**Hand-over after the visit: palm-sized toy quadcopter with tilting rear rotors**

The customer is a toy maker with its own toolroom, board line and benches of hand assemblers. It wants a small craft that a child can also clip into a glider wing or a hovercraft hull. In those two, the rear rotors have to push forward as well as lift. It will sell 100,000 a year.

What they need:

- **Size and mass:** within 100 x 100 x 32 mm with all rotors flat, and 30 g at most, ready to fly.
- **Flight:** 0.115 h (6.9 minutes) at a mean 9.6 W, from one 3.7 V lithium cell, because their charging leads are made for that. A child swaps the cell without tools.
- **Rear rotors:** set by hand, without tools, to 0, 45 and 90 degrees. Each setting holds at full throttle, and the craft stands on a flat floor by itself in all three.
- **Accessories:** wing and hull hook onto one lug on each side at the front. Each lug is 2.2 mm wide, 0.8 mm thick and 1 mm proud, with its underside 16 mm above the floor. The accessories are still being drawn, so the lugs may sit where it suits us.
- **Use:** indoors, up to 40 C, ages eight and up. Blade tips must not touch walls or furniture from the side. It should take a 1 m fall onto a hard floor, on any edge, without lasting damage.
- **Standards:** EN 71-1 and EN IEC 62115.
- **Assembly:** hand tools and simple supports only.
- **Price:** they aim at 6 euros ex works with the cell, without the transmitter. They were firm about this figure.

Processes and suppliers are ours to propose.

The designer's answer:

Places are given from a point on the floor midway between the four rotors: x to the craft's left, y to the tail, z up.

**What the brief asks in numbers**

- At 28.6 g the craft weighs 0.281 N, or 0.070 N a rotor in a hover.
- The cell must hold 9.6 W x 0.115 h = 1.10 Wh.
- A 1 m fall brings 0.0286 kg x 9.81 x 1 m = 0.281 J.

**Lift within 100 mm**

1. **Propellers of 30 mm, 54 mm apart.** With guards 36 mm over the lip, the craft is 54 + 36 = 90 mm square. At the full 100 mm, 34 mm propellers would fit. For equal thrust, torque grows with diameter, so the hover torque would rise from 0.32 to 0.36 mN m. The motor's best point is 0.26, so the smaller propeller wins.

2. **Coreless brushed motors, 6 x 15 mm, driving directly.** Brushless motors would last longer, but each needs a three-phase controller; a brushed one needs a single transistor. The 6 euro aim decides this. I estimate 0.18 N a rotor at full throttle, so 4 x 0.18 / 0.281 = 2.6 times the weight. A more cautious estimate gives 1.4. Both need a thrust stand.

3. **A 360 mAh cell, hung amid the rotors.** It holds 1.33 Wh and measures 8.5 x 18 x 32 mm. One of 300 mAh would be 1.5 mm thinner, but its 1.11 Wh would leave no reserve. On top of the body it would raise the canopy; below the deck it uses height that the motor pods need anyway. Its bay is 19 x 32.6 x 9.4 mm, which leaves room for swelling. A sprung bar stands 2.1 mm high across the cell's front end, and a fingertip presses it down.

**Tilting two rotors as one**

4. **One carrier for both rear rotors.** Two separate hinges would need two locks and could be set to different angles. The axle lies at y 12, z 20, inside the body. On the rotors' own line, at y 27, thrust would have no lever, but at 90 degrees the guards would reach down to z 2 and rest on the floor. With the axle 15 mm ahead of the rotors, they rise to z 35 and the guards reach down only to z 17.

5. **A toothed lock.** Thrust turns the carrier with 2 x 0.18 N x 15 mm = 5.4 mN m. A friction hinge on the 3.8 mm journals would need 5.4 / (0.2 x 1.9) = 14 N of lasting squeeze, which plastic loses by creep. Instead, a sprung tooth enters one of three notches.
   - At about 2.7 mm radius the tooth takes 2.0 N. Its 18 degree flank turns that into 0.65 N against the spring, whose preload I estimate at 2.8 N.
   - The end notches lie 2 degrees beyond the stops, so the tooth presses the carrier onto them and takes out the play.
   - The sloped flank lets the carrier slip when a guard is knocked upward; a downward knock at 0 degrees meets the stop. I estimate 65 to 90 mN m, which is 2.0 to 2.7 N at a guard's rear edge, 33 mm from the axle.

6. **Two skids under the cradle's rear bar.** At 45 and 90 degrees the rear pods leave the floor. The craft then stands on its front pods and these skids, at z 4.1, with its weight between them.

**Thin guards that a child will drop**

7. **Full rings, 32 mm inside, with a 0.75 mm wall.** Open arcs would be lighter, but their free ends could bend into blades only 1.1 mm away. Each ring hangs on one channel-shaped arm and two 1.4 mm struts. Its underside is at z 16, level with the lugs, and the lip is cut away above each lug, because a mould that opens up and down couldn't form the space between the two.

8. **Clarified polypropylene for frame and carrier.** Polycarbonate is stiffer but a third denser, about 1.8 g more on an estimated 5.5 g. Polypropylene also flows more readily round a thin ring and suits the cell's springs.

**Heat, current and moving wires**

9. **A red ABS canopy over one board.** ABS takes a polished finish. Three slots in each shoulder let heat out, and the blades that mould them also form the ledges for two snap hooks. A film keeps the board's underside off the cell.

10. **Current limits in steps.** Full throttle takes 4 x 1.46 = 5.8 A. The controller limits the sum to 7 A, the cell's protection trips at 9 A, and the cell, rated 35C, gives 12.6 A, which covers a late trip. A 25C cell of 0.3 Ah would be about 1.6 g lighter but give only 7.5 A; if the controller failed, 7.5 to 9 A could overheat it unchecked. A blocked rotor stops all four motors after 0.2 s.

11. **Leads beside the axle.** Motor leads run in the arms' channels to plugs on the board. The rear pairs cross near the hinge with 3.5 mm of slack; the swing takes 2.9 mm. Two clips on the frame take the pull off their plugs.

**Making**

- *Frame, carrier, hinge cap, lock, canopy and propellers:* injection moulded. At 100,000 a year seven moulds pay. Faces of the frame, carrier and canopy are drafted, mostly by 0.6 to 2 degrees. Only the frame needs slides, one on each side for the cradle's windows.
- *Propellers:* polypropylene, one mould for each hand, run in white for the front and red for the rear, so that nose and tail can be told apart.
- *Hinge cap and lock:* acetal, for sliding and springing.
- *Board:* two-layer FR4, 0.8 mm thick, with parts on both sides.
- *Film:* die-cut PET.
- *Bought:* motors, cell, connectors and six equal 1.4 x 5 screws.

**Assembly and service**

1. Press the front motors into the frame and the rear ones into the carrier; lay in their leads.
2. Lay the film on the frame's pegs, then screw down the lock.
3. Lower the carrier into its saddles and screw on the cap. Try all three angles.
4. Screw down the board with its sockets and push in the motor plugs.
5. Snap on the canopy. Press on the propellers, with each pod supported from below.
6. Slide in the cell from the front and plug it in from below.

To change a motor, pull its propeller, unsnap the canopy, unplug the motor and push it up out of its pod.

**Check against the brief**

The model below does not yet have the lighter mouldings, the springier guards or the bars across the rear rings; all must be in before it is released.

- *Size:* met, 90 x 90 x 28 mm.
- *Mass:* to be weighed; the model comes to 28 g, with the mouldings at their drawn volume. The parts on the board may add 0.6 g, which makes 28.6 g; the springier guards and the rear rings' bars may together add 1.4 g at most.
- *Flight time, 9.6 W and 3.7 V:* likely missed. At 9.6 W the cell would last 1.33 / 9.6 = 0.139 h, but I take 9.6 W to be what a craft of 25 g needs. At 28.6 g a hover takes (28.6 / 25)^1.5 = 1.22 times the power, and 0.115 h would need 1.35 Wh; at 3.2 A a cell also gives less than its rated charge. To keep a tenth of the charge in hand, the craft must come down to 26.4 g. Where the canopy and cradle can lose these 2.2 g, and whatever the springier guards and the bars add, has to be worked out, and the flight timed.
- *Cell swap without tools:* met. The catch and leads show beside the nose.
- *Three settings by hand:* met; the finger tab under the tail draws the tooth 0.3 mm clear of the notches.
- *Holding at full throttle:* to be tested; the spring's preload is an estimate.
- *Standing in all settings:* met; with the rotors tilted, the weight lies near y 0, between the front pods at y -27 and the skids at y 16.5.
- *Lugs:* met, 2.2 x 0.8 x 1 mm at z 16.
- *Blade tips guarded from the side:* met with the rotors flat. They turn at z 19 to 21, inside rings from z 16 to 22.2. The rings are open above and below, so at 45 and 90 degrees the rear ones open toward nose and tail, and a shelf's corner can reach the blade tips: missed there. The rear rings need bars across both faces, which aren't in the model yet.
- *1 m fall:* missed on a single ring. I estimate that a ring's edge begins to yield at 3 N; as the force rises from nothing, 0.281 J / (3 N / 2) would need 187 mm of give. Thicker guards would cost mass and flight time. Before release, the guards and arms must be reshaped to take the whole fall, 0.29 J at 30 g, and spring back with blades and shafts unharmed, and be drop-tested.
- *40 C:* to be tested. At lasting full throttle the gyroscope may reach 85 C, the usual limit for such parts; mean flying makes about half that heat. The controller must cut the throttle sooner, or the canopy's slots must grow.
- *Standards:* to be tested. The test house should rule first on the cell catch that needs no tool.
- *100,000 a year:* met by moulding. At an assumed 30 s a cycle, one frame cavity runs 833 hours and each propeller cavity, at two parts a craft, 1,667 of the year's 8,760.
- *Hand assembly:* met; one screw size, and nearly everything goes in from above.
- *6 euros:* not costed; parts, mouldings and bench time must be priced before release. Brushed motors, the hand-set tilt and two propeller moulds for four propellers serve it.

The motors hover above their best-efficiency torque, so they are the wear part.

design.py (build123d, millimetres) builds the pieces and their assembly, and ends with product, the parts list, where each made piece names the folder of its shop programs. Its other words: bodies: what moves as one, the first standing still; joins: how the copies of a body hold; joints: a tree, each at 0 in the pose drawn; after: joints that move first; holds_by: the pair that keeps a setting, or hand, or load; flexible: thin and springy; stops: copies that meet at the end of a range; cables: drawn only; order: each copy with the way it comes from, and how far; show: about six seconds of the product at work; limbs: a latch, tab or flap that bends as part of its piece; yearly: how many are made in a year; spec: the ratings, loads, sizes and flows of such a product; drives: what moves each axis; balances: it walks, flies, swims or balances. Part 1 of 2:

FILE: design.py
"""Air Genius toy quadcopter with tilting rear rotors. The nose points to -y."""
import math
from functools import cache
from itertools import accumulate

from build123d import *


# Layout
ROTOR_XY = 27
WALL = 0.8
DRAFT, LEAST_DRAFT, SHUT_OFF = 1, 0.6, 3  # degrees; the last where the mould's halves shut on each other
HINGE_Y, HINGE_Z = 12, 20
TILT_STEP = 45

# Guard ring
RING_BORE, RING_WALL, LIP_R = 16, 0.75, 18
RING_Z, LIP_Z, RING_TOP = 16, 21.45, 22.2
INLET_R = 1.2
NOTCH_Z = 21.6
ARM_NOTCH_W, LUG_NOTCH_W, GUSSET_Y = 4.6, 3, 1.62
LUG_ANGLE, LUG_W = -144, 2.2  # from the arm; a lug for the accessories
STRUT_D, STRUT_ANGLE = 1.4, 120
STRUT_FROM, STRUT_TO = (3.4, 12.7), (16.3, 16.75)  # radius, height
STRUT_ROOT_D, STRUT_ROOT_L = 2.6, 1.6  # the flare at the pod

# Motor pod
POD_R, POD_TOP, POD_FOOT_R = 3.9, 16.4, 2.4
POD_GRIP = 0.22  # interference of three parallel crush ribs in the drafted bore
POD_WINDOW_W, POD_WINDOW_Z = 2.4, 9
POD_WINDOWS = [(0, 1.4), (STRUT_ANGLE, 2.7), (-STRUT_ANGLE, 2.7)]  # angle from the arm, inner radius; the leads leave by the first

# Arms, as rows from the rotor's axis: along, across, heading, half width, bottom, top, upper and lower corner radius
INNER_ARM = [(2.6, 0, 0, 2, 11, 14.2, 0.9, 0), (12.5, 0, 0, 2, 12.7, 15.7, 0.9, 0), (15, 0, 0, 2, 13.2, 16.7, 0.6, 0), (16.6, 0, 0, 2, 13.8, 18.2, 0.6, 0)]
FRONT_ELBOW = [(16.25, 0, 0, 2.1, 13.7, 19.2, 1.6, 0), (17.9, 0, 0, 2.1, 14.9, 20, 1.6, 0), (19.6, 0.1, 8, 2.05, 16.6, 20.8, 1.6, 0), (21.2, 0.5, 25, 2, 17.6, 21.15, 1.6, 0)]
REAR_ELBOW = [(16.25, 0, 0, 2.1, 13.7, 19.2, 1.6, 0.3), (17.9, 0, 0, 2.1, 15.1, 20.3, 1.6, 0.35), (19.6, -0.1, -8, 2.1, 16.6, 21.25, 1.65, 0.6), (21.2, -0.5, -25, 2.05, 17.6, 21.85, 1.75, 1.2)]
FRONT_RUN, REAR_RUN = (1.85, 17.8, 21.2, 1.55, 0), (2.05, 17.95, 22.05, 1.9, 1.9)  # where the arms run across the body, 12 ahead of and behind its middle
RUN_X, REAR_RUN_END = 9.9, 6.6
GROOVE = [(0.95, 18.3), (0.85, 18.1), (0.7, 17.6), (0.65, 17.2)]  # half width and roof of the lead channel, which runs out in the elbow and leaves the arm's root solid
ARM_WINDOW_FROM, ARM_WINDOW_TO, ARM_WINDOW_W = 12.6, 15.7, 1.9
ARM_WALL = 1
KEEPER_AT, KEEPER_W, KEEPER_Z, KEEPER_TOP, KEEPER_GAP = 14, 1.4, 13.3, 14.1, 0.65  # a finger across the channel; the leads are laid in past its tip

# Motor: coreless 0615, 0.8 mm shaft
MOTOR_D, MOTOR_L, MOTOR_Z = 6, 15, 2.2
SHAFT_D, SHAFT_OUT = 0.8, 5.5
LEAD_D, LEAD_R, LEAD_PITCH, LEAD_BEND = 0.5, 0.95, 0.6, 1.7

# Propeller
HUB_R, HUB_TIP_R, HUB_Z, HUB_SHOULDER, HUB_TOP = 3.5, 0.7, 17.8, 22, 27
HUB_BOSS_D, HUB_BOSS_Z, HUB_CORE_TOP = 2.4, 18.2, 24
HUB_GRIP, HUB_VENT_D = 0.03, 0.5  # interference on the shaft; the bore narrows to a vent, which stops the shaft's tip
BLADES, BLADE_ANGLE = 4, 6
BLADE_T, BLADE_EDGE, BLADE_CAMBER = 0.8, 0.5, 0.04
# radius; leading edge ahead, height; trailing edge ahead, height
BLADE = [(1.8, 2.2, 22.2, -1.9, 18.9), (3.8, 3.3, 22.6, -1.8, 18.9), (6, 3.9, 22.6, -1.7, 18.9), (10, 3.4, 21.9, -1.6, 19), (13, 2.6, 21.2, -1.7, 19.2), (14.85, 1.8, 20.7, -1.8, 19.4)]

# Cell: 851830 pouch, 2 longer over its protection circuit
CELL_W, CELL_L, CELL_T, CELL_EDGE_R = 18, 32, 8.5, 1
CELL_Y, CELL_LEAD_AT = -0.5, 1.8  # its leads leave the side so far behind its head

# Cradle and deck
BAY_W, BAY_L, BAY_H = 19, 32.6, 9.4  # takes an 851830 at its upper sizes and swollen by a tenth
CRADLE_Z, RAIL_Z, DECK_TOP = 4.5, 6.4, 16
CELL_Z = CRADLE_Z + WALL
DECK_Z = CELL_Z + BAY_H
BAY_FRONT, BAY_REAR = CELL_Y - BAY_L / 2, CELL_Y + BAY_L / 2
SIDE_X, SIDE_T, SIDE_FRONT, SIDE_REAR, SIDE_CORNER_R = 9.6, 1, -14, 17.2, 3.6
HOOPS = [(-5.8, -2.8), (1.6, 5)]
SIDE_WINDOWS = [(-2.2, 1), (5.6, 14.5)]
SIDE_WINDOW_Z, SIDE_WINDOW_TOP = 8, 12.2
CATCH_TOP, CATCH_ROOT, CATCH_BAR, CATCH_SLIT = 7.4, -6.1, 1.7, 2.3  # the side rails run on as springs to a bar across the cell's end
CATCH_TAPER = 0.25  # by which the springs thin toward the bar, to spread their strain
RAMP_W, RAMP_TIP = 6, (-19.9, 5.2)  # the entering cell, or a fingertip, presses the bar down by this ramp
SKID_X, SKID_W, SKID_Z = 7, 3, 4.1  # the rear feet while the rotors are tilted
FRONT_BEAM, MID_BEAM, LEAD_IN = (-15.4, -10), (-2.3, 1), (1.6, 0.6)  # the lead-in's length and rise
FRONT_RIB_T, ARM_ROOT_X = 1.8, 7.3
HOOK_X, HOOK_W, HOOK_Z, HOOK_TOP, HOOK_BARB, HOOK_SLOPE = 17.75, 7.4, 19.5, 20.9, 0.9, 10
OUTRIGGER = [(10, -8.6), (12, -8), (17.5, -6), (17.5, 5.5), (12, 6.5), (10, 6.5)]
POST_D, PILOT_D = 3, 1.1
BOARD_SCREW, CAP_SCREW, LOCK_SCREW = (14.1, -4), (6.5, 7.7), (11.2, -5.8)
PEG, PEG_D, PEG_H = (6, -0.7), 1.8, 1.6
CLIP_X, CLIP_GAP, CLIP_Z = 9, 0.9, 19  # pinches the rear leads between the hinge and their plug
SCREW_D, SCREW_L, SCREW_HOLE = 1.4, 5, 1.6

# Hinge and lock
JOURNAL_D, SEAT_D = 3.8, 4
SADDLE_X, SADDLE_W, SADDLE_REAR = 5.6, 1.4, 14.9
INDEX_R, INDEX_ROOT_R, INDEX_W = 3.1, 2.1, 3.5
INDEX_LEAD = 2  # degrees by which the end notches lie beyond their stops, so that the tooth wedges the cheeks against them
CHEEK_R, CHEEK_X, CHEEK_T, STOP_TOP = 4.2, 4.7, 2.3, 18.8
STOP_GAP = 0.4  # beside the index, which swings between the two stops at both ends of its play
TOOTH_R, TOOTH_TIP, TOOTH_H = 2.3, 0.4, 1
TOOTH_FRONT, TOOTH_REAR = 18, 46  # degrees; the front flank bears thrust and landings, and cams out before the arms yield
LEAF_W, LEAF_ROOT_W, LEAF_WAIST_Y = 6, 17, 6.8  # the leaf rises between the cheeks at both ends of their play
LEAF_Z, LEAF_ROOT_T, LEAF_T = DECK_TOP + 0.1, 1.6, 1.3
LEAF_PRELOAD, LOCK_SWING = 0.6, 9.2  # the leaf is drawn free, so far into the index; degrees that draw the tooth 0.3 clear
FOOT = [(9.8, 1), (11.6, -3.6), (12.3, -4.8), (10.2, -6.9), (8.4, -6.4), (6.4, -4.2)]  # half outline
EAR_T = 1.2
HEEL_Z, HEEL_T = 17.8, 1.3  # the leaf's raised end
TAB_Y, TAB_KNEE, TAB_END, TAB_Z = 17.7, 22.1, 27.5, 12.4  # the finger tab reaches out from under the tail
CAP_T, CAP_FRONT, CAP_W = 1.4, 6.2, 9.2

# Insulating film between cell and board, half outline
FILM_T, FILM_HOLE, FILM_CORNER_R = 0.1, 3, 0.8
FILM = [(9.2, -9.6), (9.2, -4.4), (11.4, -3), (11.4, 5.8), (5.4, 5.8), (8.9, 1.2)]

# Flight board, half outline
BOARD_Z, BOARD_T, BOARD_CORNER_R = 19.2, 0.8, 1
BOARD = [(4.3, -17), (7, -13), (7, -9.8), (8.6, -8.2), (8.6, -6.3), (13.6, -6.3), (16.1, -5.4), (16.1, 4.7), (11.2, 5.9)]
ANTENNA = (-3.9, -15.3)

# Power socket under the board's left wing, and the cell's plug: BT2.0, keyed, 1.0 pins at 2.0 pitch
PIN_PITCH, PIN_D, PIN_HOLE, POWER_D = 2, 1, 1.2, 1.3
SOCKET_W, SOCKET_L, SOCKET_H, SOCKET_PLAY = 3.4, 6.2, 5.6, 0.25
PLUG_W, PLUG_L, PLUG_DEPTH, PLUG_GRIP_H = 2.3, 5, 3.6, 4.8
SOCKET = (13.9, 1)

# Motor sockets on the board, mirrored to the four corners, and their plugs, which go in from above: ACH series, keyed, 1.2 pitch
MOTOR_SOCKET, MOTOR_PITCH = (9.4, 3), 1.2
MOTOR_SOCKET_W, MOTOR_SOCKET_L, MOTOR_SOCKET_H = 4.2, 4.3, 1.4
MOTOR_PLUG_W, MOTOR_PLUG_L, MOTOR_PLUG_H = 3, 3.7, 1.2

# Canopy
SHELL, RIM_Z, SHELL_DRAFT = 0.9, 16, 2
RIDGE_X, CREASE_X, RIDGE_R, CREASE_R = 3.4, 6, 2.5, 1.5
RIDGE = [(-29, 15), (-27.1, 19.2), (-25.3, 22.5), (-23.1, 24.7), (-19.4, 25.8), (-12, 27), (-3, 28), (5, 28), (13.6, 26.6), (22.1, 23.7)]
CREASE = [(-25, 15), (-23.6, 18), (-22.3, 20.3), (-20.6, 21.6), (-17.5, 22.4), (-10.5, 23.4), (-2.5, 23.7), (5, 23.6), (12.5, 22.8), (19.2, 21.3)]
SHOULDER = [(5, -19.3), (12.2, -8.4), (19.9, -5.6), (19.9, 5.4), (12.3, 6.9), (5, 19.3)]
SHOULDER_R, SHOULDER_EDGE_R = 1.4, 0.5
DOME_R, DOME_Y, DOME_TOP = 75, 1, 24.4
BLISTER = [(4, 25.1, 42), (9.3, 24.9, 26), (12.6, 22.7, 16)]  # x, crown height, crown radius
BLISTER_Y, BLISTER_BLEND_R, SPINE_BLEND_R = 0.5, 3, 1.2
VENT_FROM, VENT_TO, VENT_W, VENT_PITCH, VENT_Y = 14.7, 18.95, 1.3, 2.8, -0.3
LEDGE_X, HEEL_RIB_ROOT = 17.9, 25.1
DIMPLE, DIMPLE_R, DIMPLE_DEPTH = (7.9, -11.3), 1.5, 0.45
FRONT_ARCH_W, FRONT_ARCH_TOP, FRONT_ARCH_R = 5.2, 21.5, 2.3
REAR_ARCH_W, REAR_ARCH_TOP, REAR_ARCH_R = 4.8, 22.3, 1.8

FRONT_LEFT = Location((ROTOR_XY, -ROTOR_XY, 0), 135)  # +x runs along the arm
REAR_LEFT = Location((ROTOR_XY, ROTOR_XY, 0), 225)
ON_FLOOR = (Align.CENTER, Align.CENTER, Align.MIN)


def lean(height, degrees=DRAFT):
    return height * math.tan(math.radians(degrees))


def both_sides(half):
    return [*half, *((-x, y) for x, y in reversed(half))]


def outline(plane, points, rounds=None):
    """A closed outline on a plane; rounds gives a radius to corners by their number."""
    with BuildSketch(plane) as sketch:
        Polygon(*points, align=None)
        for corner, radius in (rounds or {}).items():
            fillet(sketch.vertices().sort_by_distance((*points[corner], 0))[0], radius)
    return sketch.sketch


def rib(x0, x1, y0, y1, z0, z1, draft=DRAFT):
    """A drafted block that is x0 to x1 by y0 to y1 at z0 and narrows toward z1."""
    foot = outline(Plane.XY.offset(z0), [(x0, y0), (x1, y0), (x1, y1), (x0, y1)])
    dz = lean(abs(z1 - z0), draft)
    top = outline(Plane.XY.offset(z1), [(x0 + dz, y0 + dz), (x1 - dz, y0 + dz), (x1 - dz, y1 - dz), (x0 + dz, y1 - dz)])
    with BuildPart() as block:
        loft([foot, top], ruled=True)
    return block.part


def crush_rib(levels):
    """An upright V rib that points to -x; levels are the x of its edge and the height."""
    with BuildPart() as ridge:
        loft([outline(Plane.XY.offset(z), [(x, 0), (x + 0.45, -0.45), (x + 0.45, 0.45)]) for x, z in levels], ruled=True)
    return ridge.part


def arm_plane(row):
    along, across, heading = row[:3]
    turn = math.radians(heading)
    return Plane((along, across, 0), x_dir=(-math.sin(turn), math.cos(turn), 0), z_dir=(math.cos(turn), math.sin(turn), 0))


def arm_section(row):
    half, bottom, top, upper, lower = row[3:]
    roof = half - lean(top - bottom)
    rounds = {corner: radius for corner, radius in enumerate((lower, lower, upper, upper)) if radius}
    return outline(arm_plane(row), [(-half, bottom), (half, bottom), (roof, top), (-roof, top)], rounds)


def channel_section(row, half, roof):
    return arm_section((*row[:3], half, row[4] - 1, roof, min(max(row[6] - WALL, 0.3), 0.7 * half), 0))


def arm_window():
    return rib(ARM_WINDOW_FROM, ARM_WINDOW_TO, -ARM_WINDOW_W / 2, ARM_WINDOW_W / 2, KEEPER_TOP, RING_Z + 2.5, -SHUT_OFF)


def pod_window(angle, inner):
    grow = lean(POD_WINDOW_Z + 1, SHUT_OFF)
    return rib(inner - grow, POD_R + 1, -POD_WINDOW_W / 2 - grow, POD_WINDOW_W / 2 + grow, -1, POD_WINDOW_Z, SHUT_OFF).rotate(Axis.Z, angle)


def outer_arm(front):
    """Rows of the arm from the ring round the elbow, to where it runs across the body."""
    way, aside, inward = 1 if front else -1, ROTOR_XY - HINGE_Y, ROTOR_XY - RUN_X
    run = ((inward + aside) / math.sqrt(2), way * (inward - aside) / math.sqrt(2), way * 45, *(FRONT_RUN if front else REAR_RUN))
    return [*(FRONT_ELBOW if front else REAR_ELBOW), run]


@cache
def guard(front):
    """One guard ring with its pod, struts and arm, about the rotor's axis."""
    outer_r, flare = RING_BORE + RING_WALL, lean(RING_TOP - RING_Z)
    seat_r, crest_r = MOTOR_D / 2 + 0.01, (MOTOR_D - POD_GRIP) / 2
    mouth_r = seat_r + lean(POD_TOP - MOTOR_Z, LEAST_DRAFT)
    arm = outer_arm(front)
    notches = [(0, ARM_NOTCH_W), (LUG_ANGLE, LUG_NOTCH_W)] if front else [(0, ARM_NOTCH_W)]
    with BuildPart() as part:
        # Ring with a flared inlet
        revolve(outline(Plane.XZ, [(RING_BORE, RING_Z), (outer_r, RING_Z), (outer_r + flare, LIP_Z), (LIP_R, LIP_Z), (LIP_R - 0.05, RING_TOP), (RING_BORE + flare, RING_TOP)],
                        {2: 0.45, 4: 0.3, 5: INLET_R}), Axis.Z)
        # The lip stops over the arm and the lug, where the wall is thickened
        for angle, width in notches:
            radial = Plane.XZ.rotated((0, 0, angle))
            extrude(outline(radial, [(RING_BORE + 0.5, RING_Z + 1), (LIP_R + 1, RING_Z + 1), (LIP_R + 1, RING_TOP + 1), (RING_BORE - 1, RING_TOP + 1),
                                     (RING_BORE - 1, NOTCH_Z), (RING_BORE + 0.5, NOTCH_Z)]), width / 2, both=True, mode=Mode.SUBTRACT)
            extrude(outline(radial, [(RING_BORE + 0.3, RING_Z), (outer_r + 0.25, RING_Z), (outer_r + 0.15, NOTCH_Z), (RING_BORE + 0.3, NOTCH_Z)]), width / 2, both=True)
        if front:
            add(rib(outer_r - 0.2, LIP_R, -LUG_W / 2, LUG_W / 2, RING_Z, RING_Z + WALL), rotation=(0, 0, LUG_ANGLE))
        # Arm, with a gusset on each side where it meets the ring
        loft([arm_section(row) for row in INNER_ARM], ruled=True)
        loft([arm_section(row) for row in arm])
        if not front:
            extrude(arm_section(arm[-1]), RUN_X - REAR_RUN_END)
        for side in (1, -1):
            plane = Plane.XZ.rotated((-side * DRAFT, 0, 0)).offset(-side * GUSSET_Y)
            extrude(outline(plane, [(RING_BORE + 0.15, RING_Z + 0.1), (LIP_R - 0.3, RING_Z + 0.1), (LIP_R - 0.4, RING_TOP), (RING_BORE + 0.15, RING_TOP)], {2: 0.3, 3: 0.9}), 0.45, both=True)
        # Lead channel, open below, with a keeper under a window
        loft([channel_section((along, *row[1:]), row[3] - ARM_WALL, row[5] - WALL) for along, row in zip((POD_R - 0.8, *(row[0] for row in INNER_ARM[1:-1]), RING_BORE + 0.3), INNER_ARM)],
             ruled=True, mode=Mode.SUBTRACT)
        loft([channel_section(row, *groove) for row, groove in zip([(RING_BORE - 0.5, *arm[0][1:]), *arm[1:]], GROOVE)], mode=Mode.SUBTRACT)
        add(rib(KEEPER_AT - KEEPER_W / 2, KEEPER_AT + KEEPER_W / 2, -1.6, ARM_WINDOW_W / 2 - KEEPER_GAP, KEEPER_Z, KEEPER_TOP + 0.2))
        add(arm_window(), mode=Mode.SUBTRACT)
        # Pod and struts
        revolve(outline(Plane.XZ, [(0, 0), (POD_R - 0.14, 0), (POD_R, STRUT_FROM[1]), (POD_R - 0.04, POD_TOP), (0, POD_TOP)], {1: POD_FOOT_R}), Axis.Z)
        for angle in (STRUT_ANGLE, -STRUT_ANGLE):
            start, end = (Vector(r, 0, z).rotate(Axis.Z, angle) for r, z in (STRUT_FROM, STRUT_TO))
            along = Plane(start, x_dir=(end - start).cross(start.cross(end)), z_dir=end - start)
            with Locations(along):
                Cylinder(STRUT_D / 2, (end - start).length, align=ON_FLOOR)
                Cone(STRUT_ROOT_D / 2, STRUT_D / 2 - 0.05, STRUT_ROOT_L, align=ON_FLOOR)
        # Motor seat with a lead-in, a ledge and crush ribs; windows for the leads
        revolve(outline(Plane.XZ, [(0, 0.9), (1.3, 0.9), (seat_r - 0.55, MOTOR_Z), (seat_r, MOTOR_Z), (mouth_r, POD_TOP - 0.3), (mouth_r + 0.1, POD_TOP), (0, POD_TOP)]),
                Axis.Z, mode=Mode.SUBTRACT)
        for angle, _ in POD_WINDOWS:
            add(crush_rib([(crest_r, MOTOR_Z - 0.1), (crest_r, POD_TOP - 3.2), (mouth_r + 0.05, POD_TOP - 1.4)]), rotation=(0, 0, angle + 180))
        add([pod_window(*window) for window in POD_WINDOWS], mode=Mode.SUBTRACT)
    return part.part


def side_windows():
    """The side wall's windows; the first is open to the front, and frees the rail under it as a spring."""
    with BuildSketch(Plane.YZ.offset(SIDE_X - 0.3)) as windows:
        for y0, y1 in SIDE_WINDOWS:
            with Locations(((y0 + y1) / 2, (SIDE_WINDOW_Z + SIDE_WINDOW_TOP) / 2)):
                RectangleRounded(y1 - y0, SIDE_WINDOW_TOP - SIDE_WINDOW_Z, 1)
        mouth, knee, low, high = FRONT_BEAM[0] - 0.2, CATCH_ROOT - 5, CATCH_TOP + 1.3, CATCH_TOP + CATCH_SLIT
        add(outline(Plane.XY, [(mouth, CATCH_TOP), (CATCH_ROOT, CATCH_TOP), (CATCH_ROOT, low), (knee, high), (mouth, high)], {1: 0.65, 2: 0.65}))
    return windows.sketch


def cell_catch():
    """Half of the bar that keeps the cell in, with its ramp and the front end of its spring rail."""
    out_x, front, (tip_y, tip_z) = SIDE_X + SIDE_T, BAY_FRONT - CATCH_BAR, RAMP_TIP
    with BuildPart() as catch:
        extrude(outline(Plane.YZ, [(SIDE_FRONT + 1, RAIL_Z + CATCH_TAPER), (SIDE_FRONT + 1, CATCH_TOP), (BAY_FRONT - 0.6, CATCH_TOP), (tip_y, tip_z), (tip_y, tip_z - 0.7), (tip_y + 0.6, tip_z - 0.7),
                                   (BAY_FRONT, RAIL_Z - 0.3), (BAY_FRONT + 1.2, RAIL_Z + CATCH_TAPER)]), out_x, dir=(1, 0, 0))
        extrude(outline(Plane.XY, [(0, BAY_FRONT), (0, tip_y), (RAMP_W / 2, tip_y), (RAMP_W / 2 + 2, front), (out_x, front), (out_x, SIDE_FRONT + 1), (SIDE_X, SIDE_FRONT + 1), (SIDE_X, BAY_FRONT)],
                        {2: 1.5, 3: 2, 4: 1.8, 7: 0.8}), DECK_Z, dir=(0, 0, 1), mode=Mode.INTERSECT)
    return catch.part


def arm_root():
    """The block on which a front arm ends, in the canopy's arch."""
    half, bottom, top, corner, _ = FRONT_RUN
    foot, out_x = half + 0.15 + lean(bottom - DECK_Z), SIDE_X + SIDE_T + 0.1
    roof, belly = foot - lean(top - DECK_Z), out_x + lean(bottom + 0.5 - DECK_Z, SHUT_OFF)
    with BuildPart() as root:
        extrude(outline(Plane.YZ.shift_origin((0, -HINGE_Y, 0)), [(-foot, DECK_Z), (foot, DECK_Z), (roof, top + 0.12), (-roof, top + 0.12)], {2: corner, 3: corner}), belly, dir=(1, 0, 0))
        extrude(outline(Plane.XZ, [(ARM_ROOT_X, DECK_Z), (out_x, DECK_Z), (belly, bottom + 0.5), (belly - 0.1, RING_TOP), (ARM_ROOT_X + 0.1, RING_TOP)]), 20, both=True, mode=Mode.INTERSECT)
    return root.part


@cache
def make_main_frame():
    out_x, taper = SIDE_X + SIDE_T, lean(DECK_Z - RAIL_Z, LEAST_DRAFT)
    saddle_in, saddle_out = SADDLE_X - SADDLE_W / 2, SADDLE_X + SADDLE_W / 2
    bay, (lead, rise) = BAY_W / 2, LEAD_IN
    rest_y = SOCKET[1] + SOCKET_L / 2 + SOCKET_PLAY + WALL / 2 + 0.05
    with BuildPart() as frame:
        # Cradle: a side wall with windows and a flared mouth, the catch, and two chamfered hoops
        with BuildPart():
            extrude(outline(Plane.XZ, [(SIDE_X, RAIL_Z), (out_x, RAIL_Z), (out_x, CATCH_TOP), (out_x + taper, DECK_Z), (out_x + taper, DECK_TOP), (SIDE_X - taper, DECK_TOP), (SIDE_X - taper, DECK_Z),
                                       (SIDE_X, CATCH_TOP)]), 20, both=True)
            extrude(outline(Plane.YZ, [(SIDE_FRONT + taper, RAIL_Z + CATCH_TAPER), (SIDE_FRONT + 1, RAIL_Z + CATCH_TAPER), (CATCH_ROOT - 0.6, RAIL_Z), (SIDE_REAR - taper, RAIL_Z),
                                       (SIDE_REAR, DECK_Z), (SIDE_REAR, DECK_TOP), (SIDE_FRONT, DECK_TOP), (SIDE_FRONT, DECK_Z)], {3: SIDE_CORNER_R}), 20, both=True, mode=Mode.INTERSECT)
            extrude(side_windows(), 2, mode=Mode.SUBTRACT)
        flare = [(SIDE_X, SIDE_FRONT + 0.3), (SIDE_X, SIDE_FRONT - 0.3), (SIDE_X + rise, FRONT_BEAM[0]), (out_x + 0.35, FRONT_BEAM[0]), (out_x, SIDE_FRONT - 0.2), (out_x, SIDE_FRONT + 0.3)]
        extrude(outline(Plane.XY.offset(CATCH_TOP + CATCH_SLIT), flare), DECK_Z - CATCH_TOP - CATCH_SLIT, dir=(0, 0, 1), taper=LEAST_DRAFT)
        add(cell_catch())
        for y0, y1 in HOOPS:
            with BuildPart():
                extrude(outline(Plane.XZ, [(0, CRADLE_Z), (out_x + 0.05, CRADLE_Z), (out_x + 0.2, DECK_Z), (out_x + 0.2, DECK_TOP), (bay + 0.1, DECK_TOP), (bay, CELL_Z), (0, CELL_Z)],
                                {1: 1.8, 5: 0.6}), 20, both=True)
                add(rib(-1, out_x + 1, y0, y1, DECK_TOP, CRADLE_Z, LEAST_DRAFT), mode=Mode.INTERSECT)
                extrude(outline(Plane.YZ, [(y0, CELL_Z - WALL / 2), (y0 + 1.4, CELL_Z + 0.05), (y0, CELL_Z + 0.05)]), bay - 0.7, both=True, mode=Mode.SUBTRACT)
        # Rear bar, which stops both cell and lock, on two skids
        add(rib(-1, SIDE_X + 0.4, BAY_REAR, SIDE_REAR, DECK_Z, RAIL_Z + SIDE_CORNER_R, LEAST_DRAFT))
        with BuildPart():
            add(rib(SKID_X - SKID_W / 2, SKID_X + SKID_W / 2, BAY_REAR, SIDE_REAR, DECK_Z, SKID_Z, LEAST_DRAFT))
            fillet(faces().sort_by(Axis.Z)[0].edges().filter_by(Axis.X), 0.5)
        # Deck: the ribbed front beam between the arms with the bay's lead-in, the middle beam, and ties to the saddle
        extrude(outline(Plane.YZ, [(FRONT_BEAM[0], DECK_Z + rise), (FRONT_BEAM[0] + lead, DECK_Z), (FRONT_BEAM[1], DECK_Z), (FRONT_BEAM[1], DECK_TOP), (FRONT_BEAM[0], DECK_TOP)]),
                ARM_ROOT_X + 0.8, dir=(1, 0, 0))
        add(rib(-1, SIDE_X, -HINGE_Y - FRONT_RIB_T / 2, -HINGE_Y + FRONT_RIB_T / 2, DECK_TOP, BOARD_Z))
        add(rib(ARM_ROOT_X + 0.1, SIDE_X + 0.4, -HINGE_Y, CATCH_ROOT - 0.3, DECK_Z, DECK_TOP))
        for y0, y1 in (MID_BEAM, (CAP_SCREW[1] - 1.2, CAP_SCREW[1] + 1.2), (HINGE_Y + CHEEK_T + 0.2, SIDE_REAR - 0.5)):
            add(rib(-1 if y0 < 0 else SADDLE_X, SIDE_X + 0.4, y0, y1, DECK_Z, DECK_TOP))
        # Outrigger under the shoulder, with an opening for the power socket, a gusset on each side of it and a rest for the board
        with BuildSketch(Plane.XY.offset(DECK_Z)):
            Polygon(*OUTRIGGER, align=None)
            with Locations(SOCKET):
                RectangleRounded(SOCKET_W + 2 * SOCKET_PLAY, SOCKET_L + 2 * SOCKET_PLAY, 0.3, mode=Mode.SUBTRACT)
        extrude(amount=DECK_TOP - DECK_Z)
        for y in (BOARD_SCREW[1] + 0.7, rest_y):
            extrude(outline(Plane.XZ.offset(-y), [(out_x - 0.2, DECK_Z), (out_x - 0.2, DECK_Z - 2), (HOOK_X - 1.4, DECK_Z - 0.3), (HOOK_X - 1.4, DECK_Z)]), WALL / 2, both=True)
        add(rib(SOCKET[0] - SOCKET_W / 2, SOCKET[0] + 0.5, rest_y - WALL / 2, rest_y + WALL / 2, DECK_TOP, BOARD_Z, LEAST_DRAFT))
        # Hook for the canopy; the slight slope of its barb takes up the play
        barb = [(x, HOOK_Z + lean(x - LEDGE_X, HOOK_SLOPE)) for x in (HOOK_X + 0.04, HOOK_X + HOOK_BARB)]
        with BuildPart():
            extrude(outline(Plane.XZ, [(HOOK_X - WALL - 0.1, DECK_Z), (HOOK_X - 0.05, DECK_Z), *barb, (HOOK_X + HOOK_BARB, HOOK_Z + 0.35), (HOOK_X - 0.1, HOOK_TOP), (HOOK_X - WALL + 0.05, HOOK_TOP)]),
                    HOOK_W, both=True)
            add(rib(0, HOOK_X + 2, VENT_Y - HOOK_W / 2, VENT_Y + HOOK_W / 2, DECK_Z, RING_TOP, LEAST_DRAFT), mode=Mode.INTERSECT)
        # Tie rib with the clip for the rear leads
        add(rib(CAP_SCREW[0], CLIP_X + CLIP_GAP / 2 + WALL, CAP_SCREW[1] - 0.45, CAP_SCREW[1] + 0.45, DECK_TOP, HINGE_Z, LEAST_DRAFT))
        add(rib(CLIP_X - CLIP_GAP / 2, CLIP_X + CLIP_GAP / 2, CAP_SCREW[1] - 1, CAP_SCREW[1] + 1, CLIP_Z, HINGE_Z, -DRAFT), mode=Mode.SUBTRACT)
        # Saddle of the hinge with the stop for 90 degrees
        add(rib(saddle_in, saddle_out, CAP_SCREW[1], SADDLE_REAR, DECK_Z, HINGE_Z, LEAST_DRAFT))
        add(rib(INDEX_W + STOP_GAP, saddle_in + 0.3, HINGE_Y + CHEEK_T - 0.02, SIDE_REAR - 0.6, DECK_Z, STOP_TOP, LEAST_DRAFT))
        add(rib(saddle_in - 0.3, saddle_out, HINGE_Y + CHEEK_T + 0.1, SIDE_REAR - 0.7, DECK_Z, DECK_TOP))
        with BuildSketch(Plane.YZ.offset(SADDLE_X)):
            with Locations((HINGE_Y, HINGE_Z)):
                Circle(SEAT_D / 2)
        extrude(amount=SADDLE_W, both=True, mode=Mode.SUBTRACT)
        # Screw posts, each deep enough to hide its screw's tip, and the peg of the lock
        for place, top, clamped in ((BOARD_SCREW, BOARD_Z, BOARD_T), (CAP_SCREW, HINGE_Z, CAP_T), (LOCK_SCREW, LEAF_Z, EAR_T)):
            foot, waist = top + clamped - SCREW_L - 0.2, POST_D / 2 + lean(top - DECK_Z, LEAST_DRAFT)
            with Locations((*place, DECK_Z)):
                Cone(waist, POST_D / 2, top - DECK_Z, align=ON_FLOOR)
            if foot < DECK_Z:
                with Locations((*place, foot)):
                    Cone(POST_D / 2 - 0.05, waist, DECK_Z - foot, align=ON_FLOOR)
            low = min(foot, DECK_Z)
            with Locations((*place, low)):
                Cone(PILOT_D / 2 - 0.02, PILOT_D / 2 - 0.02 + lean(top - low, LEAST_DRAFT), top - low, align=ON_FLOOR, mode=Mode.SUBTRACT)
            with Locations((*place, top - 0.3)):
                Cone(PILOT_D / 2, SCREW_D / 2 + 0.05, 0.3, align=ON_FLOOR, mode=Mode.SUBTRACT)
        with Locations((*PEG, DECK_TOP)):
            Cylinder(PEG_D / 2, PEG_H - 0.3, align=ON_FLOOR)
        with Locations((*PEG, DECK_TOP + PEG_H - 0.3)):
            Cone(PEG_D / 2, PEG_D / 2 - 0.25, 0.3, align=ON_FLOOR)
        split(bisect_by=Plane.YZ, keep=Keep.TOP)
        add(arm_root())
        add(FRONT_LEFT * guard(True))
        mirror(about=Plane.YZ)
    return frame.part


def wedge(inner, outer):
    """The lock's tooth as it sits under the axle, between two distances from the axle's centre."""
    def flanks(r):
        return [(-TOOTH_TIP / 2 - lean(r - TOOTH_R, TOOTH_FRONT), -r), (TOOTH_TIP / 2 + lean(r - TOOTH_R, TOOTH_REAR), -r)]
    return [*flanks(outer), *reversed(flanks(inner))]


@cache
def make_rear_carrier():
    axle = Plane.YZ.shift_origin((0, HINGE_Y, HINGE_Z))
    with BuildPart() as carrier:
        # Index: a quadrant with three notches, whose shallow flanks let it leave the mould
        with BuildSketch(axle):
            Circle(INDEX_R)
            with Locations((0, -0.1)):
                Rectangle(INDEX_R, INDEX_R, align=(Align.MAX, Align.MAX), mode=Mode.INTERSECT)
            for angle in (INDEX_LEAD, -TILT_STEP, -2 * TILT_STEP - INDEX_LEAD):
                add(outline(Plane.XY, wedge(INDEX_ROOT_R, INDEX_R + 0.5)), rotation=angle, mode=Mode.SUBTRACT)
        extrude(amount=INDEX_W)
        # Cheek, which sets the end play and stops on the cap at 0 and on the frame at 90 degrees
        with BuildSketch(axle.offset(INDEX_W)):
            Circle(CHEEK_R)
            Rectangle(CHEEK_R + 1, CHEEK_T, align=(Align.MAX, Align.MAX), mode=Mode.INTERSECT)
        extrude(amount=CHEEK_X - INDEX_W)
        with BuildSketch(axle):
            Circle(JOURNAL_D / 2)
        extrude(amount=REAR_RUN_END + 0.3)
        add(REAR_LEFT * guard(False))
        mirror(about=Plane.YZ)
    return carrier.part


@cache
def make_hinge_cap():
    ear, half = CAP_SCREW[0] + POST_D / 2, CAP_W / 2
    with BuildPart() as cap:
        extrude(outline(Plane.XY.offset(HINGE_Z), both_sides([(ear, CAP_FRONT), (ear, CAP_SCREW[1] + 1.3), (half, HINGE_Y - SEAT_D / 2), (half, SADDLE_REAR)]),
                        {0: 1.2, 1: 0.8, 3: 0.3, 4: 0.3, 6: 0.8, 7: 1.2}), CAP_T, dir=(0, 0, 1))
        # Tunnel over the axle, its ends chamfered to clear the canopy
        roof = SEAT_D / 2 + WALL
        revolve(outline(Plane((0, HINGE_Y, HINGE_Z)), both_sides([(half, 0), (half, roof - 0.5), (half - 0.5, roof)])), Axis((0, HINGE_Y, HINGE_Z), (1, 0, 0)), 180)
        with Locations(Location((0, HINGE_Y, HINGE_Z), (0, 90, 0))):
            Cylinder(SEAT_D / 2, 2 * CAP_W, mode=Mode.SUBTRACT)
        with Locations(*((side * CAP_SCREW[0], CAP_SCREW[1], HINGE_Z + CAP_T) for side in (1, -1))):
            Hole(SCREW_HOLE / 2)
    return cap.part


@cache
def make_tilt_lock():
    root, land = MID_BEAM[1], HINGE_Z - TOOTH_R - TOOTH_H + LEAF_PRELOAD
    under, heel_top, tab_top = land - LEAF_T, HEEL_Z + HEEL_T, TAB_Z + HEEL_T
    rise = HINGE_Y + 1.5  # where the leaf turns up
    with BuildPart() as lock:
        # Tapered leaf, rising behind the index to its heel; the finger tab slants down under the canopy's tail and ends in a lip
        extrude(outline(Plane.YZ, [(root - 1, LEAF_Z), (root, LEAF_Z), (HINGE_Y - 1, under), (rise + 0.3, under), (BAY_REAR - 0.1, HEEL_Z), (TAB_Y, HEEL_Z), (TAB_KNEE, TAB_Z), (TAB_END, TAB_Z),
                                   (TAB_END, tab_top + 0.6), (TAB_END - 0.8, tab_top + 0.6), (TAB_END - 1.2, tab_top), (TAB_KNEE + 0.6, tab_top), (TAB_Y + 0.6, heel_top),
                                   (BAY_REAR - 0.4, heel_top), (rise, land), (HINGE_Y - 1, land), (root, LEAF_Z + LEAF_ROOT_T), (root - 1, LEAF_Z + LEAF_ROOT_T)],
                        {3: 2.2, 4: 0.5, 5: 0.5, 6: 2.3, 7: 0.5, 8: 0.3, 11: 1, 12: 1.8, 13: 1.5, 14: 0.7}), LEAF_ROOT_W / 2, both=True)
        plan = [(LEAF_ROOT_W / 2, root - 1), (LEAF_ROOT_W / 2, root), (LEAF_W / 2, LEAF_WAIST_Y), (LEAF_W / 2, TAB_END)]
        extrude(outline(Plane.XY, both_sides(plan), {2: 3, 3: 1.5, 4: 1.5, 5: 3}), HINGE_Z, dir=(0, 0, 1), mode=Mode.INTERSECT)
        extrude(outline(Plane.YZ.shift_origin((0, HINGE_Y, HINGE_Z + LEAF_PRELOAD)), wedge(TOOTH_R, TOOTH_R + TOOTH_H), {2: 0.15, 3: 0.15}), LEAF_W / 2, both=True)
        # Foot, set by the frame's pegs and screwed down at two ears beside the cell
        ears = [(side * LOCK_SCREW[0], LOCK_SCREW[1]) for side in (1, -1)]
        with BuildSketch(Plane.XY.offset(LEAF_Z)):
            add(outline(Plane.XY, both_sides(FOOT), {0: 1, 4: 1.5, 5: 2, 6: 2, 7: 1.5, 11: 1}))
            with Locations(*ears):
                Circle(POST_D / 2)
                Circle(SCREW_HOLE / 2, mode=Mode.SUBTRACT)
        extrude(amount=LEAF_ROOT_T)
        with Locations(*((*ear, LEAF_Z + EAR_T) for ear in ears)):
            Cylinder(POST_D / 2 + 0.1, LEAF_ROOT_T, align=ON_FLOOR, mode=Mode.SUBTRACT)
        with Locations(*((side * PEG[0], PEG[1], LEAF_Z) for side in (1, -1))):
            Cylinder(PEG_D / 2 + 0.05, LEAF_ROOT_T, align=ON_FLOOR, mode=Mode.SUBTRACT)
            Cone(PEG_D / 2 + 0.25, PEG_D / 2 + 0.05, 0.3, align=ON_FLOOR, mode=Mode.SUBTRACT)
    return lock.part


def moved_in(points, distance):
    """A side line of the canopy, moved toward the inside."""
    moved = []
    for k, (y, z) in enumerate(points):
        (y0, z0), (y1, z1) = points[max(k - 1, 0)], points[min(k + 1, len(points) - 1)]
        run = math.hypot(y1 - y0, z1 - z0)
        moved.append((y + distance * (z1 - z0) / run, z - distance * (y1 - y0) / run))
    return moved


def spine_section(x, line, inset):
    """The spine's side outline along its ridge or its crease: the line, the tail and the base."""
    line = moved_in(line, inset * (1 if line is RIDGE else 0.45))
    line[-1] = (line[-1][0] - inset * 0.9, line[-1][1] + inset * 0.3)
    tail = (line[-1][0] + lean(line[-1][1] - line[0][1], 2 * SHELL_DRAFT), line[0][1])
    points = [Vector(x * (1 - (inset + lean(z - HINGE_Z, SHELL_DRAFT)) / CREASE_X), y, z) for y, z in (*line, tail)]
    steps = [0, *accumulate(math.dist(a, b) for a, b in zip(RIDGE, RIDGE[1:]))]
    return Face(Wire([Edge.make_spline(points[:-1], parameters=steps), Edge.make_line(*points[-2:]), Edge.make_line(points[-1], points[0])]))


def spine(inset):
    sections = [spine_section(x, line, inset) for x, line in ((-CREASE_X, CREASE), (-RIDGE_X, RIDGE), (RIDGE_X, RIDGE), (CREASE_X, CREASE))]
    with BuildPart() as part:
        loft(sections, ruled=True)
        if not inset:
            for x, radius in ((RIDGE_X, RIDGE_R), (CREASE_X, CREASE_R)):
                fillet([e for e in part.edges() if abs(abs(e.center().X) - x) < 0.35 and e.length > 30 and e.center().Z > RIM_Z], radius)
    return part.part


def blister_section(side, row, inset):
    x, crown, radius = row
    plane = Plane.YZ.offset(side * (x - inset * 0.3))
    with BuildSketch(plane) as section:
        with BuildLine():
            drop = 2.8
            half = math.sqrt(drop * (2 * radius - drop))
            z = crown - inset
            ThreePointArc((BLISTER_Y - half, z - drop), (BLISTER_Y, z), (BLISTER_Y + half, z - drop))
            Line((BLISTER_Y + half, z - drop), (BLISTER_Y - half, z - drop))
        make_face()
    return section.sketch


def shoulder_section(z, inset):
    inset += lean(z - RIM_Z, SHELL_DRAFT)
    with BuildSketch(Plane.XY.offset(z)) as section:
        Polygon(*both_sides(SHOULDER), align=None)
        offset(amount=-inset, kind=Kind.INTERSECTION)
        fillet(vertices().filter_by(lambda v: not CREASE_X < abs(v.X) < VENT_FROM), SHOULDER_R - inset)
        fillet(vertices().filter_by(lambda v: CREASE_X < abs(v.X) < VENT_FROM), SHOULDER_R / 2 + inset)
    return section.sketch


def dome_z(x, y):
    return DOME_TOP - DOME_R + math.sqrt(DOME_R ** 2 - x * x - (y - DOME_Y) ** 2)


@cache
def canopy_body(inset):
    """The canopy as a solid, down past its rim; with an inset, the room inside."""
    with BuildPart() as body:
        # Shoulders under a shallow dome
        loft([shoulder_section(z, inset) for z in (RIM_Z - 1, DOME_TOP + 1)], ruled=True)
        with Locations(Location((0, DOME_Y, DOME_TOP - DOME_R), (90, 0, -90))):
            Sphere(DOME_R - inset, mode=Mode.INTERSECT)
        if not inset:
            fillet(body.faces().filter_by(GeomType.SPHERE).edges(), SHOULDER_EDGE_R)
        # Blisters and spine, blended into the shoulders
        with BuildPart():
            for side in (1, -1):
                loft([blister_section(side, row, inset) for row in BLISTER], ruled=True)
            if not inset:
                fillet([e for e in edges() if abs(abs(e.center().X) - BLISTER[1][0]) < 0.1 and e.center().Z > DOME_TOP], BLISTER_BLEND_R)
            extrude(shoulder_section(RIM_Z, inset + 0.4), DOME_TOP, mode=Mode.INTERSECT)
        if not inset:
            fillet(body.edges(Select.NEW).sort_by(lambda e: abs(e.center().X))[-2:], BLISTER_BLEND_R)
        add(spine(inset))
        if not inset:
            fillet(body.edges(Select.NEW).sort_by(Axis.Z)[-2:], SPINE_BLEND_R)
        with Locations(*((side * DIMPLE[0], DIMPLE[1], dome_z(*DIMPLE) + DIMPLE_R - DIMPLE_DEPTH) for side in (1, -1))):
            Sphere(DIMPLE_R + inset * 0.8, rotation=(90, 0, 90), mode=Mode.SUBTRACT)
    return body.part


@cache
def canopy_arches():
    """Where the four arms pass through the canopy's rim."""
    def arch(plane, width, top, corner):
        foot = width / 2 + lean(top - RIM_Z + 1, SHUT_OFF)
        return outline(plane, [(-foot, RIM_Z - 1), (foot, RIM_Z - 1), (width / 2, top), (-width / 2, top)], {2: corner, 3: corner})
    with BuildPart() as arches:
        extrude(arch(Plane.YZ.shift_origin((0, -HINGE_Y, 0)).offset(CREASE_X + 0.6), FRONT_ARCH_W, FRONT_ARCH_TOP, FRONT_ARCH_R), 6, dir=(1, 0, 0))
        extrude(arch(Plane.YZ.shift_origin((0, HINGE_Y, 0)).offset(CREASE_X + 0.2), REAR_ARCH_W, REAR_ARCH_TOP, REAR_ARCH_R), 5.8, dir=(1, 0, 0))
        mirror(about=Plane.YZ)
    return arches.part


@cache
def canopy_vents():
    with BuildPart() as vents:
        with Locations((0, VENT_Y, 0)), GridLocations(0, VENT_PITCH, 1, 3):
            add(rib(VENT_FROM + 0.15, VENT_TO - 0.1, -VENT_W / 2 + 0.13, VENT_W / 2 - 0.13, HOOK_Z, DOME_TOP, -SHUT_OFF))
        mirror(about=Plane.YZ)
    return vents.part


@cache
def canopy_fittings():
    """A ledge under each vent for the frame's hooks, and the rib that stops the lock's heel from above."""
    wall_x = SHOULDER[2][0] - SHELL / 2
    with BuildPart() as fittings:
        for k in (-1, 0, 1):
            extrude(outline(Plane.XZ.offset(-VENT_Y - k * VENT_PITCH), [(wall_x, HOOK_Z - 2), (wall_x, HOOK_Z), (LEDGE_X, HOOK_Z), (LEDGE_X, HOOK_Z - 0.3)]), VENT_W / 2 - 0.15, both=True)
        mirror(about=Plane.YZ)
        add(rib(-0.55, 0.55, BAY_REAR, TAB_Y - 0.2, HEEL_RIB_ROOT, HEEL_Z + HEEL_T + 0.1))
    return fittings.part


@cache
def make_canopy():
    with BuildPart() as canopy:
        add(canopy_body(0))
        add(canopy_body(SHELL), mode=Mode.SUBTRACT)
        split(bisect_by=Plane.XY.offset(RIM_Z), keep=Keep.TOP)
        add(canopy_arches(), mode=Mode.SUBTRACT)
        add(canopy_vents(), mode=Mode.SUBTRACT)
        add(canopy_fittings())
    return canopy.part


def blade_line(row, hand):
    """Leading edge, crown and trailing edge of a blade's mean line, and the stretch of its thickness along z."""
    _, lead, lead_z, trail, trail_z = row
    chord = math.hypot(lead - trail, lead_z - trail_z)
    stretch = chord / (lead - trail)
    crown = (hand * (lead + trail) / 2, (lead_z + trail_z) / 2 + BLADE_CAMBER * chord * stretch)
    return (hand * lead, lead_z), crown, (hand * trail, trail_z), stretch


def blade_section(row, hand):
    lead, crown, trail, stretch = blade_line(row, hand)
    with BuildSketch(Plane.YZ.offset(row[0])) as section:
        with BuildLine():
            upper, lower = ([(y, z + way * t * stretch / 2) for (y, z), t in ((lead, BLADE_EDGE), (crown, BLADE_T), (trail, BLADE_EDGE))] for way in (1, -1))
            Spline(*upper)
            Line(upper[2], lower[2])
            Spline(*lower[::-1])
            Line(lower[0], upper[0])
        make_face()
    return section.sketch


def hub_bore():
    """The bore's side from the seat of the shaft's tip to the top of the spinner."""
    tip = MOTOR_Z + MOTOR_L + SHAFT_OUT
    return [((SHAFT_D - HUB_GRIP) / 2, tip - 0.2), (HUB_VENT_D / 2, tip + 0.05), (HUB_VENT_D / 2, HUB_TOP)]


@cache
def propeller(hand):
    """hand 1 turns anticlockwise from above, -1 clockwise."""
    with BuildPart() as blade:
        loft([blade_section(row, hand) for row in BLADE])
    with BuildPart() as prop:
        # Spinner
        with BuildSketch(Plane.XZ):
            with BuildLine():
                Polyline((HUB_TIP_R, HUB_TOP), (0, HUB_TOP), (0, HUB_Z), (HUB_R, HUB_Z), (HUB_R, HUB_SHOULDER))
                Spline((HUB_R, HUB_SHOULDER), (2.55, 25.1), (HUB_TIP_R, HUB_TOP), tangents=((-0.03, 1), (-1, 0.62)))
            make_face()
        revolve(axis=Axis.Z)
        with PolarLocations(0, BLADES):
            add(blade.part)
        # Cored from below round the shaft's boss
        boss, room = HUB_BOSS_D / 2, HUB_R - WALL - 0.1
        revolve(outline(Plane.XZ, [(0, HUB_Z), (room, HUB_Z), (room - 0.07, HUB_SHOULDER), (room - 0.4, HUB_CORE_TOP), (boss + 0.06, HUB_CORE_TOP), (boss, HUB_BOSS_Z), (0, HUB_BOSS_Z)], {3: 0.3, 4: 0.3}),
                Axis.Z, mode=Mode.SUBTRACT)
        bore = (SHAFT_D - HUB_GRIP) / 2
        revolve(outline(Plane.XZ, [(0, HUB_BOSS_Z), (bore + 0.25, HUB_BOSS_Z), (bore, HUB_BOSS_Z + 0.4), *hub_bore(), (0, HUB_TOP)]), Axis.Z, mode=Mode.SUBTRACT)
    return prop.part


def make_propeller_ccw():
    return propeller(1)


def make_propeller_cw():
    return propeller(-1)


def make_flight_board():
    with BuildPart() as board:
        with BuildSketch():
            Polygon(*both_sides(BOARD), align=None)
            fillet(vertices(), BOARD_CORNER_R)
            with Locations(BOARD_SCREW, (-BOARD_SCREW[0], BOARD_SCREW[1])):
                Circle(SCREW_HOLE / 2, mode=Mode.SUBTRACT)
            with Locations(SOCKET), GridLocations(0, PIN_PITCH, 1, 2):
                Circle(PIN_HOLE / 2, mode=Mode.SUBTRACT)
        extrude(amount=BOARD_T)
    return board.part


def make_insulating_film():
    with BuildPart() as film:
        with BuildSketch():
            Polygon(*both_sides(FILM), align=None)
            fillet(vertices(), FILM_CORNER_R)
            with Locations(PEG, (-PEG[0], PEG[1])):
                Circle(FILM_HOLE / 2, mode=Mode.SUBTRACT)
        extrude(amount=FILM_T)
    return film.part


def make_motor_can():
    """Can, brush cap, and the magnet on its tube with a sleeve bearing at each end."""
    r, bore = MOTOR_D / 2, SHAFT_D / 2 + 0.015
    with BuildPart() as can:
        revolve(outline(Plane.XZ, [(0, 0), (r - 0.2, 0), (r, 0.3), (r, MOTOR_L), (1.1, MOTOR_L), (1.1, MOTOR_L + 0.3), (bore, MOTOR_L + 0.3), (bore, MOTOR_L - 1.2),
                                   (0.6, MOTOR_L - 1.2), (0.6, 5.6), (bore, 5.6), (bore, 4.2), (2.05, 4.2), (2.05, MOTOR_L - 1), (r - 0.3, MOTOR_L - 1), (r - 0.3, 2.6),
                                   (0.9, 2.6), (0.9, 1.2), (0, 1.2)], {3: 0.3}), Axis.Z)
    return can.part


def make_motor_rotor():
    """Shaft, commutator and cup winding."""
    r, top = SHAFT_D / 2, MOTOR_L + SHAFT_OUT
    with BuildPart() as rotor:
        revolve(outline(Plane.XZ, [(0, 1.25), (0.65, 1.25), (0.65, 3), (2.55, 3), (2.55, MOTOR_L - 1.5), (2.2, MOTOR_L - 1.5), (2.2, 4), (r, 4), (r, top - 0.2), (r - 0.12, top), (0, top)]), Axis.Z)
    return rotor.part


def make_cell():
    with BuildPart() as cell:
        Box(CELL_W, CELL_L, CELL_T, align=ON_FLOOR)
        fillet(cell.edges(), CELL_EDGE_R)
    return cell.part


def plug_nose(less):
    """The section of the cell plug's nose, keyed by two cut corners."""
    x, y = (PLUG_W - less) / 2, (PLUG_L - less) / 2
    return outline(Plane.XY, [(-x, -y), (x - 0.7, -y), (x, 0.7 - y), (x, y - 0.7), (x - 0.7, y), (-x, y)])


def make_power_socket():
    with BuildPart() as socket:
        Box(SOCKET_W, SOCKET_L, SOCKET_H, align=ON_FLOOR)
        extrude(plug_nose(0.04), PLUG_DEPTH + 0.1, dir=(0, 0, 1), mode=Mode.SUBTRACT)
        with Locations((0, 0, 0.6)), GridLocations(0, PIN_PITCH, 1, 2):
            Cylinder(PIN_D / 2, SOCKET_H + BOARD_T, align=ON_FLOOR)
    return socket.part


def make_cell_plug():
    with BuildPart() as plug:
        extrude(plug_nose(0), PLUG_DEPTH, dir=(0, 0, 1))
        with Locations((0, 0, -PLUG_GRIP_H)):
            Box(SOCKET_W, SOCKET_L, PLUG_GRIP_H, align=ON_FLOOR)
            Box(SOCKET_W + 0.8, SOCKET_L, 0.6, align=ON_FLOOR)
        with Locations((0, 0, 0.3)), GridLocations(0, PIN_PITCH, 1, 2):
            Cylinder(PIN_D / 2, PLUG_DEPTH, align=ON_FLOOR, mode=Mode.SUBTRACT)
    return plug.part


def motor_plug_body(less):
    """The motor's plug as it lies in its socket, with a key on each side; the leads leave toward -y."""
    with BuildPart() as body:
        with Locations((0, (MOTOR_PLUG_L - MOTOR_SOCKET_L) / 2, MOTOR_SOCKET_H - MOTOR_PLUG_H)):
            Box(MOTOR_PLUG_W - less, MOTOR_PLUG_L, MOTOR_PLUG_H, align=ON_FLOOR)
            with Locations((0, 0.6, 0)):
                Box(MOTOR_PLUG_W + 0.5 - less, 1 - less, MOTOR_PLUG_H, align=ON_FLOOR)
    return body.part

def make_motor_socket():
    with BuildPart() as socket:
        Box(MOTOR_SOCKET_W, MOTOR_SOCKET_L, MOTOR_SOCKET_H, align=ON_FLOOR)
        add(motor_plug_body(0.04), mode=Mode.SUBTRACT)
    return socket.part


def make_motor_plug():
    return motor_plug_body(0)


def make_screw():
    r = SCREW_D / 2
    with BuildPart() as screw:
        revolve(outline(Plane.XZ, [(0, -SCREW_L), (0.15, -SCREW_L), (r, 1.1 - SCREW_L), (r, 0), (1.35, 0), (1.35, 0.65), (0.95, 1.15), (0, 1.15)]), Axis.Z)
        with Locations((0, 0, 0.5)), PolarLocations(0, 2, angular_range=180):
            Box(1.5, 0.35, 1, align=ON_FLOOR, mode=Mode.SUBTRACT)
    return screw.part


def socket_place(rotor_place):
    return tuple(math.copysign(size, way) for size, way in zip(MOTOR_SOCKET, rotor_place))


# Rotors: name, place, hand, the body that carries the motor
ROTORS = [("front right", (-ROTOR_XY, -ROTOR_XY), 1, "frame"), ("front left", (ROTOR_XY, -ROTOR_XY), -1, "frame"),
          ("rear left", (ROTOR_XY, ROTOR_XY), 1, "carrier"), ("rear right", (-ROTOR_XY, ROTOR_XY), -1, "carrier")]

if __name__ == "__main__":
    main_frame, rear_carrier, hinge_cap, tilt_lock, canopy = make_main_frame(), make_rear_carrier(), make_hinge_cap(), make_tilt_lock(), make_canopy()
    propeller_ccw, propeller_cw = make_propeller_ccw(), make_propeller_cw()
    flight_board, insulating_film = make_flight_board(), make_insulating_film()
    motor_can, motor_rotor, cell, screw = make_motor_can(), make_motor_rotor(), make_cell(), make_screw()
    power_socket, cell_plug, motor_socket, motor_plug = make_power_socket(), make_cell_plug(), make_motor_socket(), make_motor_plug()
    motors = [Location((*place, MOTOR_Z)) for _, place, _, _ in ROTORS]
    hubs = [Location((*place, 0), -hand * BLADE_ANGLE) for _, place, hand, _ in ROTORS]
    screws = [Location((side * x, y, z)) for (x, y), z in ((LOCK_SCREW, LEAF_Z + EAR_T), (CAP_SCREW, HINGE_Z + CAP_T), (BOARD_SCREW, BOARD_Z + BOARD_T)) for side in (1, -1)]
    sockets = [Location((*socket_place(place), BOARD_Z + BOARD_T), 180 * (place[1] > 0)) for _, place, _, _ in ROTORS]
    assembly = Compound(children=[
        Location((0, 0, 0)) * main_frame,  # Main frame-1
        Location((0, 0, 0)) * rear_carrier,  # Rear carrier-1
        Location((0, 0, 0)) * hinge_cap,  # Hinge cap-1
        Location((0, 0, 0)) * tilt_lock,  # Tilt lock-1
        Location((0, 0, 0)) * canopy,  # Canopy-1
        hubs[0] * propeller_ccw,  # Front propeller CCW-1
        hubs[1] * propeller_cw,  # Front propeller CW-1
        hubs[2] * propeller_ccw,  # Rear propeller CCW-1
        hubs[3] * propeller_cw,  # Rear propeller CW-1
        *[place * motor_can for place in motors],  # Motor can
        *[place * motor_rotor for place in motors],  # Motor rotor
        Location((0, 0, BOARD_Z)) * flight_board,  # Flight board-1
        *[place * screw for place in screws],  # Screw
        Location((0, CELL_Y, CELL_Z)) * cell,  # Cell-1
        Location((0, 0, DECK_TOP)) * insulating_film,  # Insulating film-1
        Location((*SOCKET, BOARD_Z - SOCKET_H)) * power_socket,  # Power socket-1
        Location((*SOCKET, BOARD_Z - SOCKET_H)) * cell_plug,  # Cell plug-1
        *[place * motor_socket for place in sockets],  # Motor socket
        *[place * motor_plug for place in sockets],  # Motor plug
    ])


def motor_lead(place, hand, body, outer):
    """One of a motor's two leads: out of the pod's window, up the pod, along the arm's channel and through the canopy's arch to its plug."""
    side, front = math.copysign(1, place[0]), place[1] < 0
    home, way, apart = FRONT_LEFT if front else REAR_LEFT, 1 if front else -1, 1 if outer else -1
    across, turn = -way * apart * LEAD_PITCH / 2, LEAD_BEND
    along_arm = [((LEAD_R, across, MOTOR_Z), (0, 0, -1)), ((LEAD_R + turn, across, MOTOR_Z - turn), (1, 0, 0)), ((LEAD_R + 2 * turn, across, MOTOR_Z), (0, 0, 1)),
                 ((POD_R + 0.45, across, 11), (0.05, 0, 1)), ((7.2, across, 13.5), (1, 0, 0.12)), ((KEEPER_AT, across, KEEPER_TOP + 0.5), (1, 0, 0.25))]
    if front:
        along_arm.append(((17.7, across, 16.5), (1, 0, 0.3)))
    points = [(body, (home * Pos(p)).position, Vector(d).rotate(Axis.Z, home.orientation.Z)) for p, d in along_arm]
    plug = ("frame", (MOTOR_SOCKET[0] + apart * MOTOR_PITCH / 2, -way * (MOTOR_SOCKET[1] + MOTOR_SOCKET_L / 2), BOARD_Z + BOARD_T + MOTOR_SOCKET_H - MOTOR_PLUG_H / 2), (0, way, 0))
    if front:
        # One over the other, behind the arm's root
        onward = [(body, (12.5 + apart * 0.1, -11.6 - apart * 0.1, 16.3 - apart * 0.4), (-0.3, 0.9, -0.1)), (body, (10.7, -9.6, 17 - apart * 0.4), (-0.8, 0.2, 0.5)),
                  (body, (9.6, -8 + apart * 0.1, 19.2 - apart * 0.3), (0, 0.7, 0.8))]
    else:
        # The loop under the elbow holds 3.5 of slack; 90 degrees of tilt take 2.9
        onward = [(body, (15 + apart * 0.2, 14.3 - apart * 0.4, 13.5), (-0.2, -0.9, -0.4)), (body, (13.4 + apart * 0.1, 10.5 - apart * 0.4, 13.8 - apart * 0.2), (-0.5, -0.5, 0.7)),
                  ("frame", (9.8 + apart * 0.3, 10.5 - apart * 0.3, 17.1), (-0.6, -0.3, 0.4)), ("frame", (CLIP_X + apart * LEAD_D / 2, CAP_SCREW[1], CLIP_Z + 0.7), (0, -0.8, 0.6))]
    plus = outer == (place[0] * place[1] > 0)  # pin 1 of the socket
    colour = {1: ("black", "white"), -1: ("blue", "red")}[hand][plus]
    return cable(LEAD_D, colour, [(on, (side * x, y, z), (side * u, v, w)) for on, (x, y, z), (u, v, w) in [*points, *onward, plug]])


def cable(d, colour, points):
    return {"d": d, "finish": f"{colour} plastic", "through": [[on, [round(v, 2) for v in p], [round(v, 2) for v in way]] for on, p, way in points]}


def cell_lead(side, colour):
    """One pole, from the corner of the cell's head through the cradle's open window to its plug; the bow lets the plug be drawn down."""
    x, y = SOCKET[0] + side * POWER_D / 2, CELL_Y - CELL_L / 2 + CELL_LEAD_AT - side * POWER_D / 2
    window, level, turn = CATCH_TOP + CATCH_SLIT / 2, BOARD_Z - SOCKET_H - PLUG_GRIP_H + POWER_D, 4.8 + side * POWER_D / 2
    return cable(POWER_D, colour, [("frame", (CELL_W / 2, y, window), (1, 0, 0)), ("frame", (x + 1, y + turn, window - 1), (0.3, 1, -0.1)),
                                   ("frame", (x, SOCKET[1] - SOCKET_L / 2, level), (0, 1, 0))])


ANTENNA_WIRE = cable(LEAD_D, "grey", [("frame", (*ANTENNA, BOARD_Z + BOARD_T), (0, 0, 1)), ("frame", (-3.2, -12, 23), (0.2, 1, 0.35)), ("frame", (-2.5, 0, 25.6), (0, 1, 0)),
                                      ("frame", (-2.5, 13, 24.4), (0, 1, -0.2))])  # a quarter wave at 2.4 GHz
MOTOR = "coreless brushed DC motor 0615, 3.7 V, 1.5 W, 62000 rpm"
PROPELLERS = ["Front propeller CCW-1", "Front propeller CW-1", "Rear propeller CCW-1", "Rear propeller CW-1"]
UP, DOWN = [0, 0, 1], [0, 0, -1]
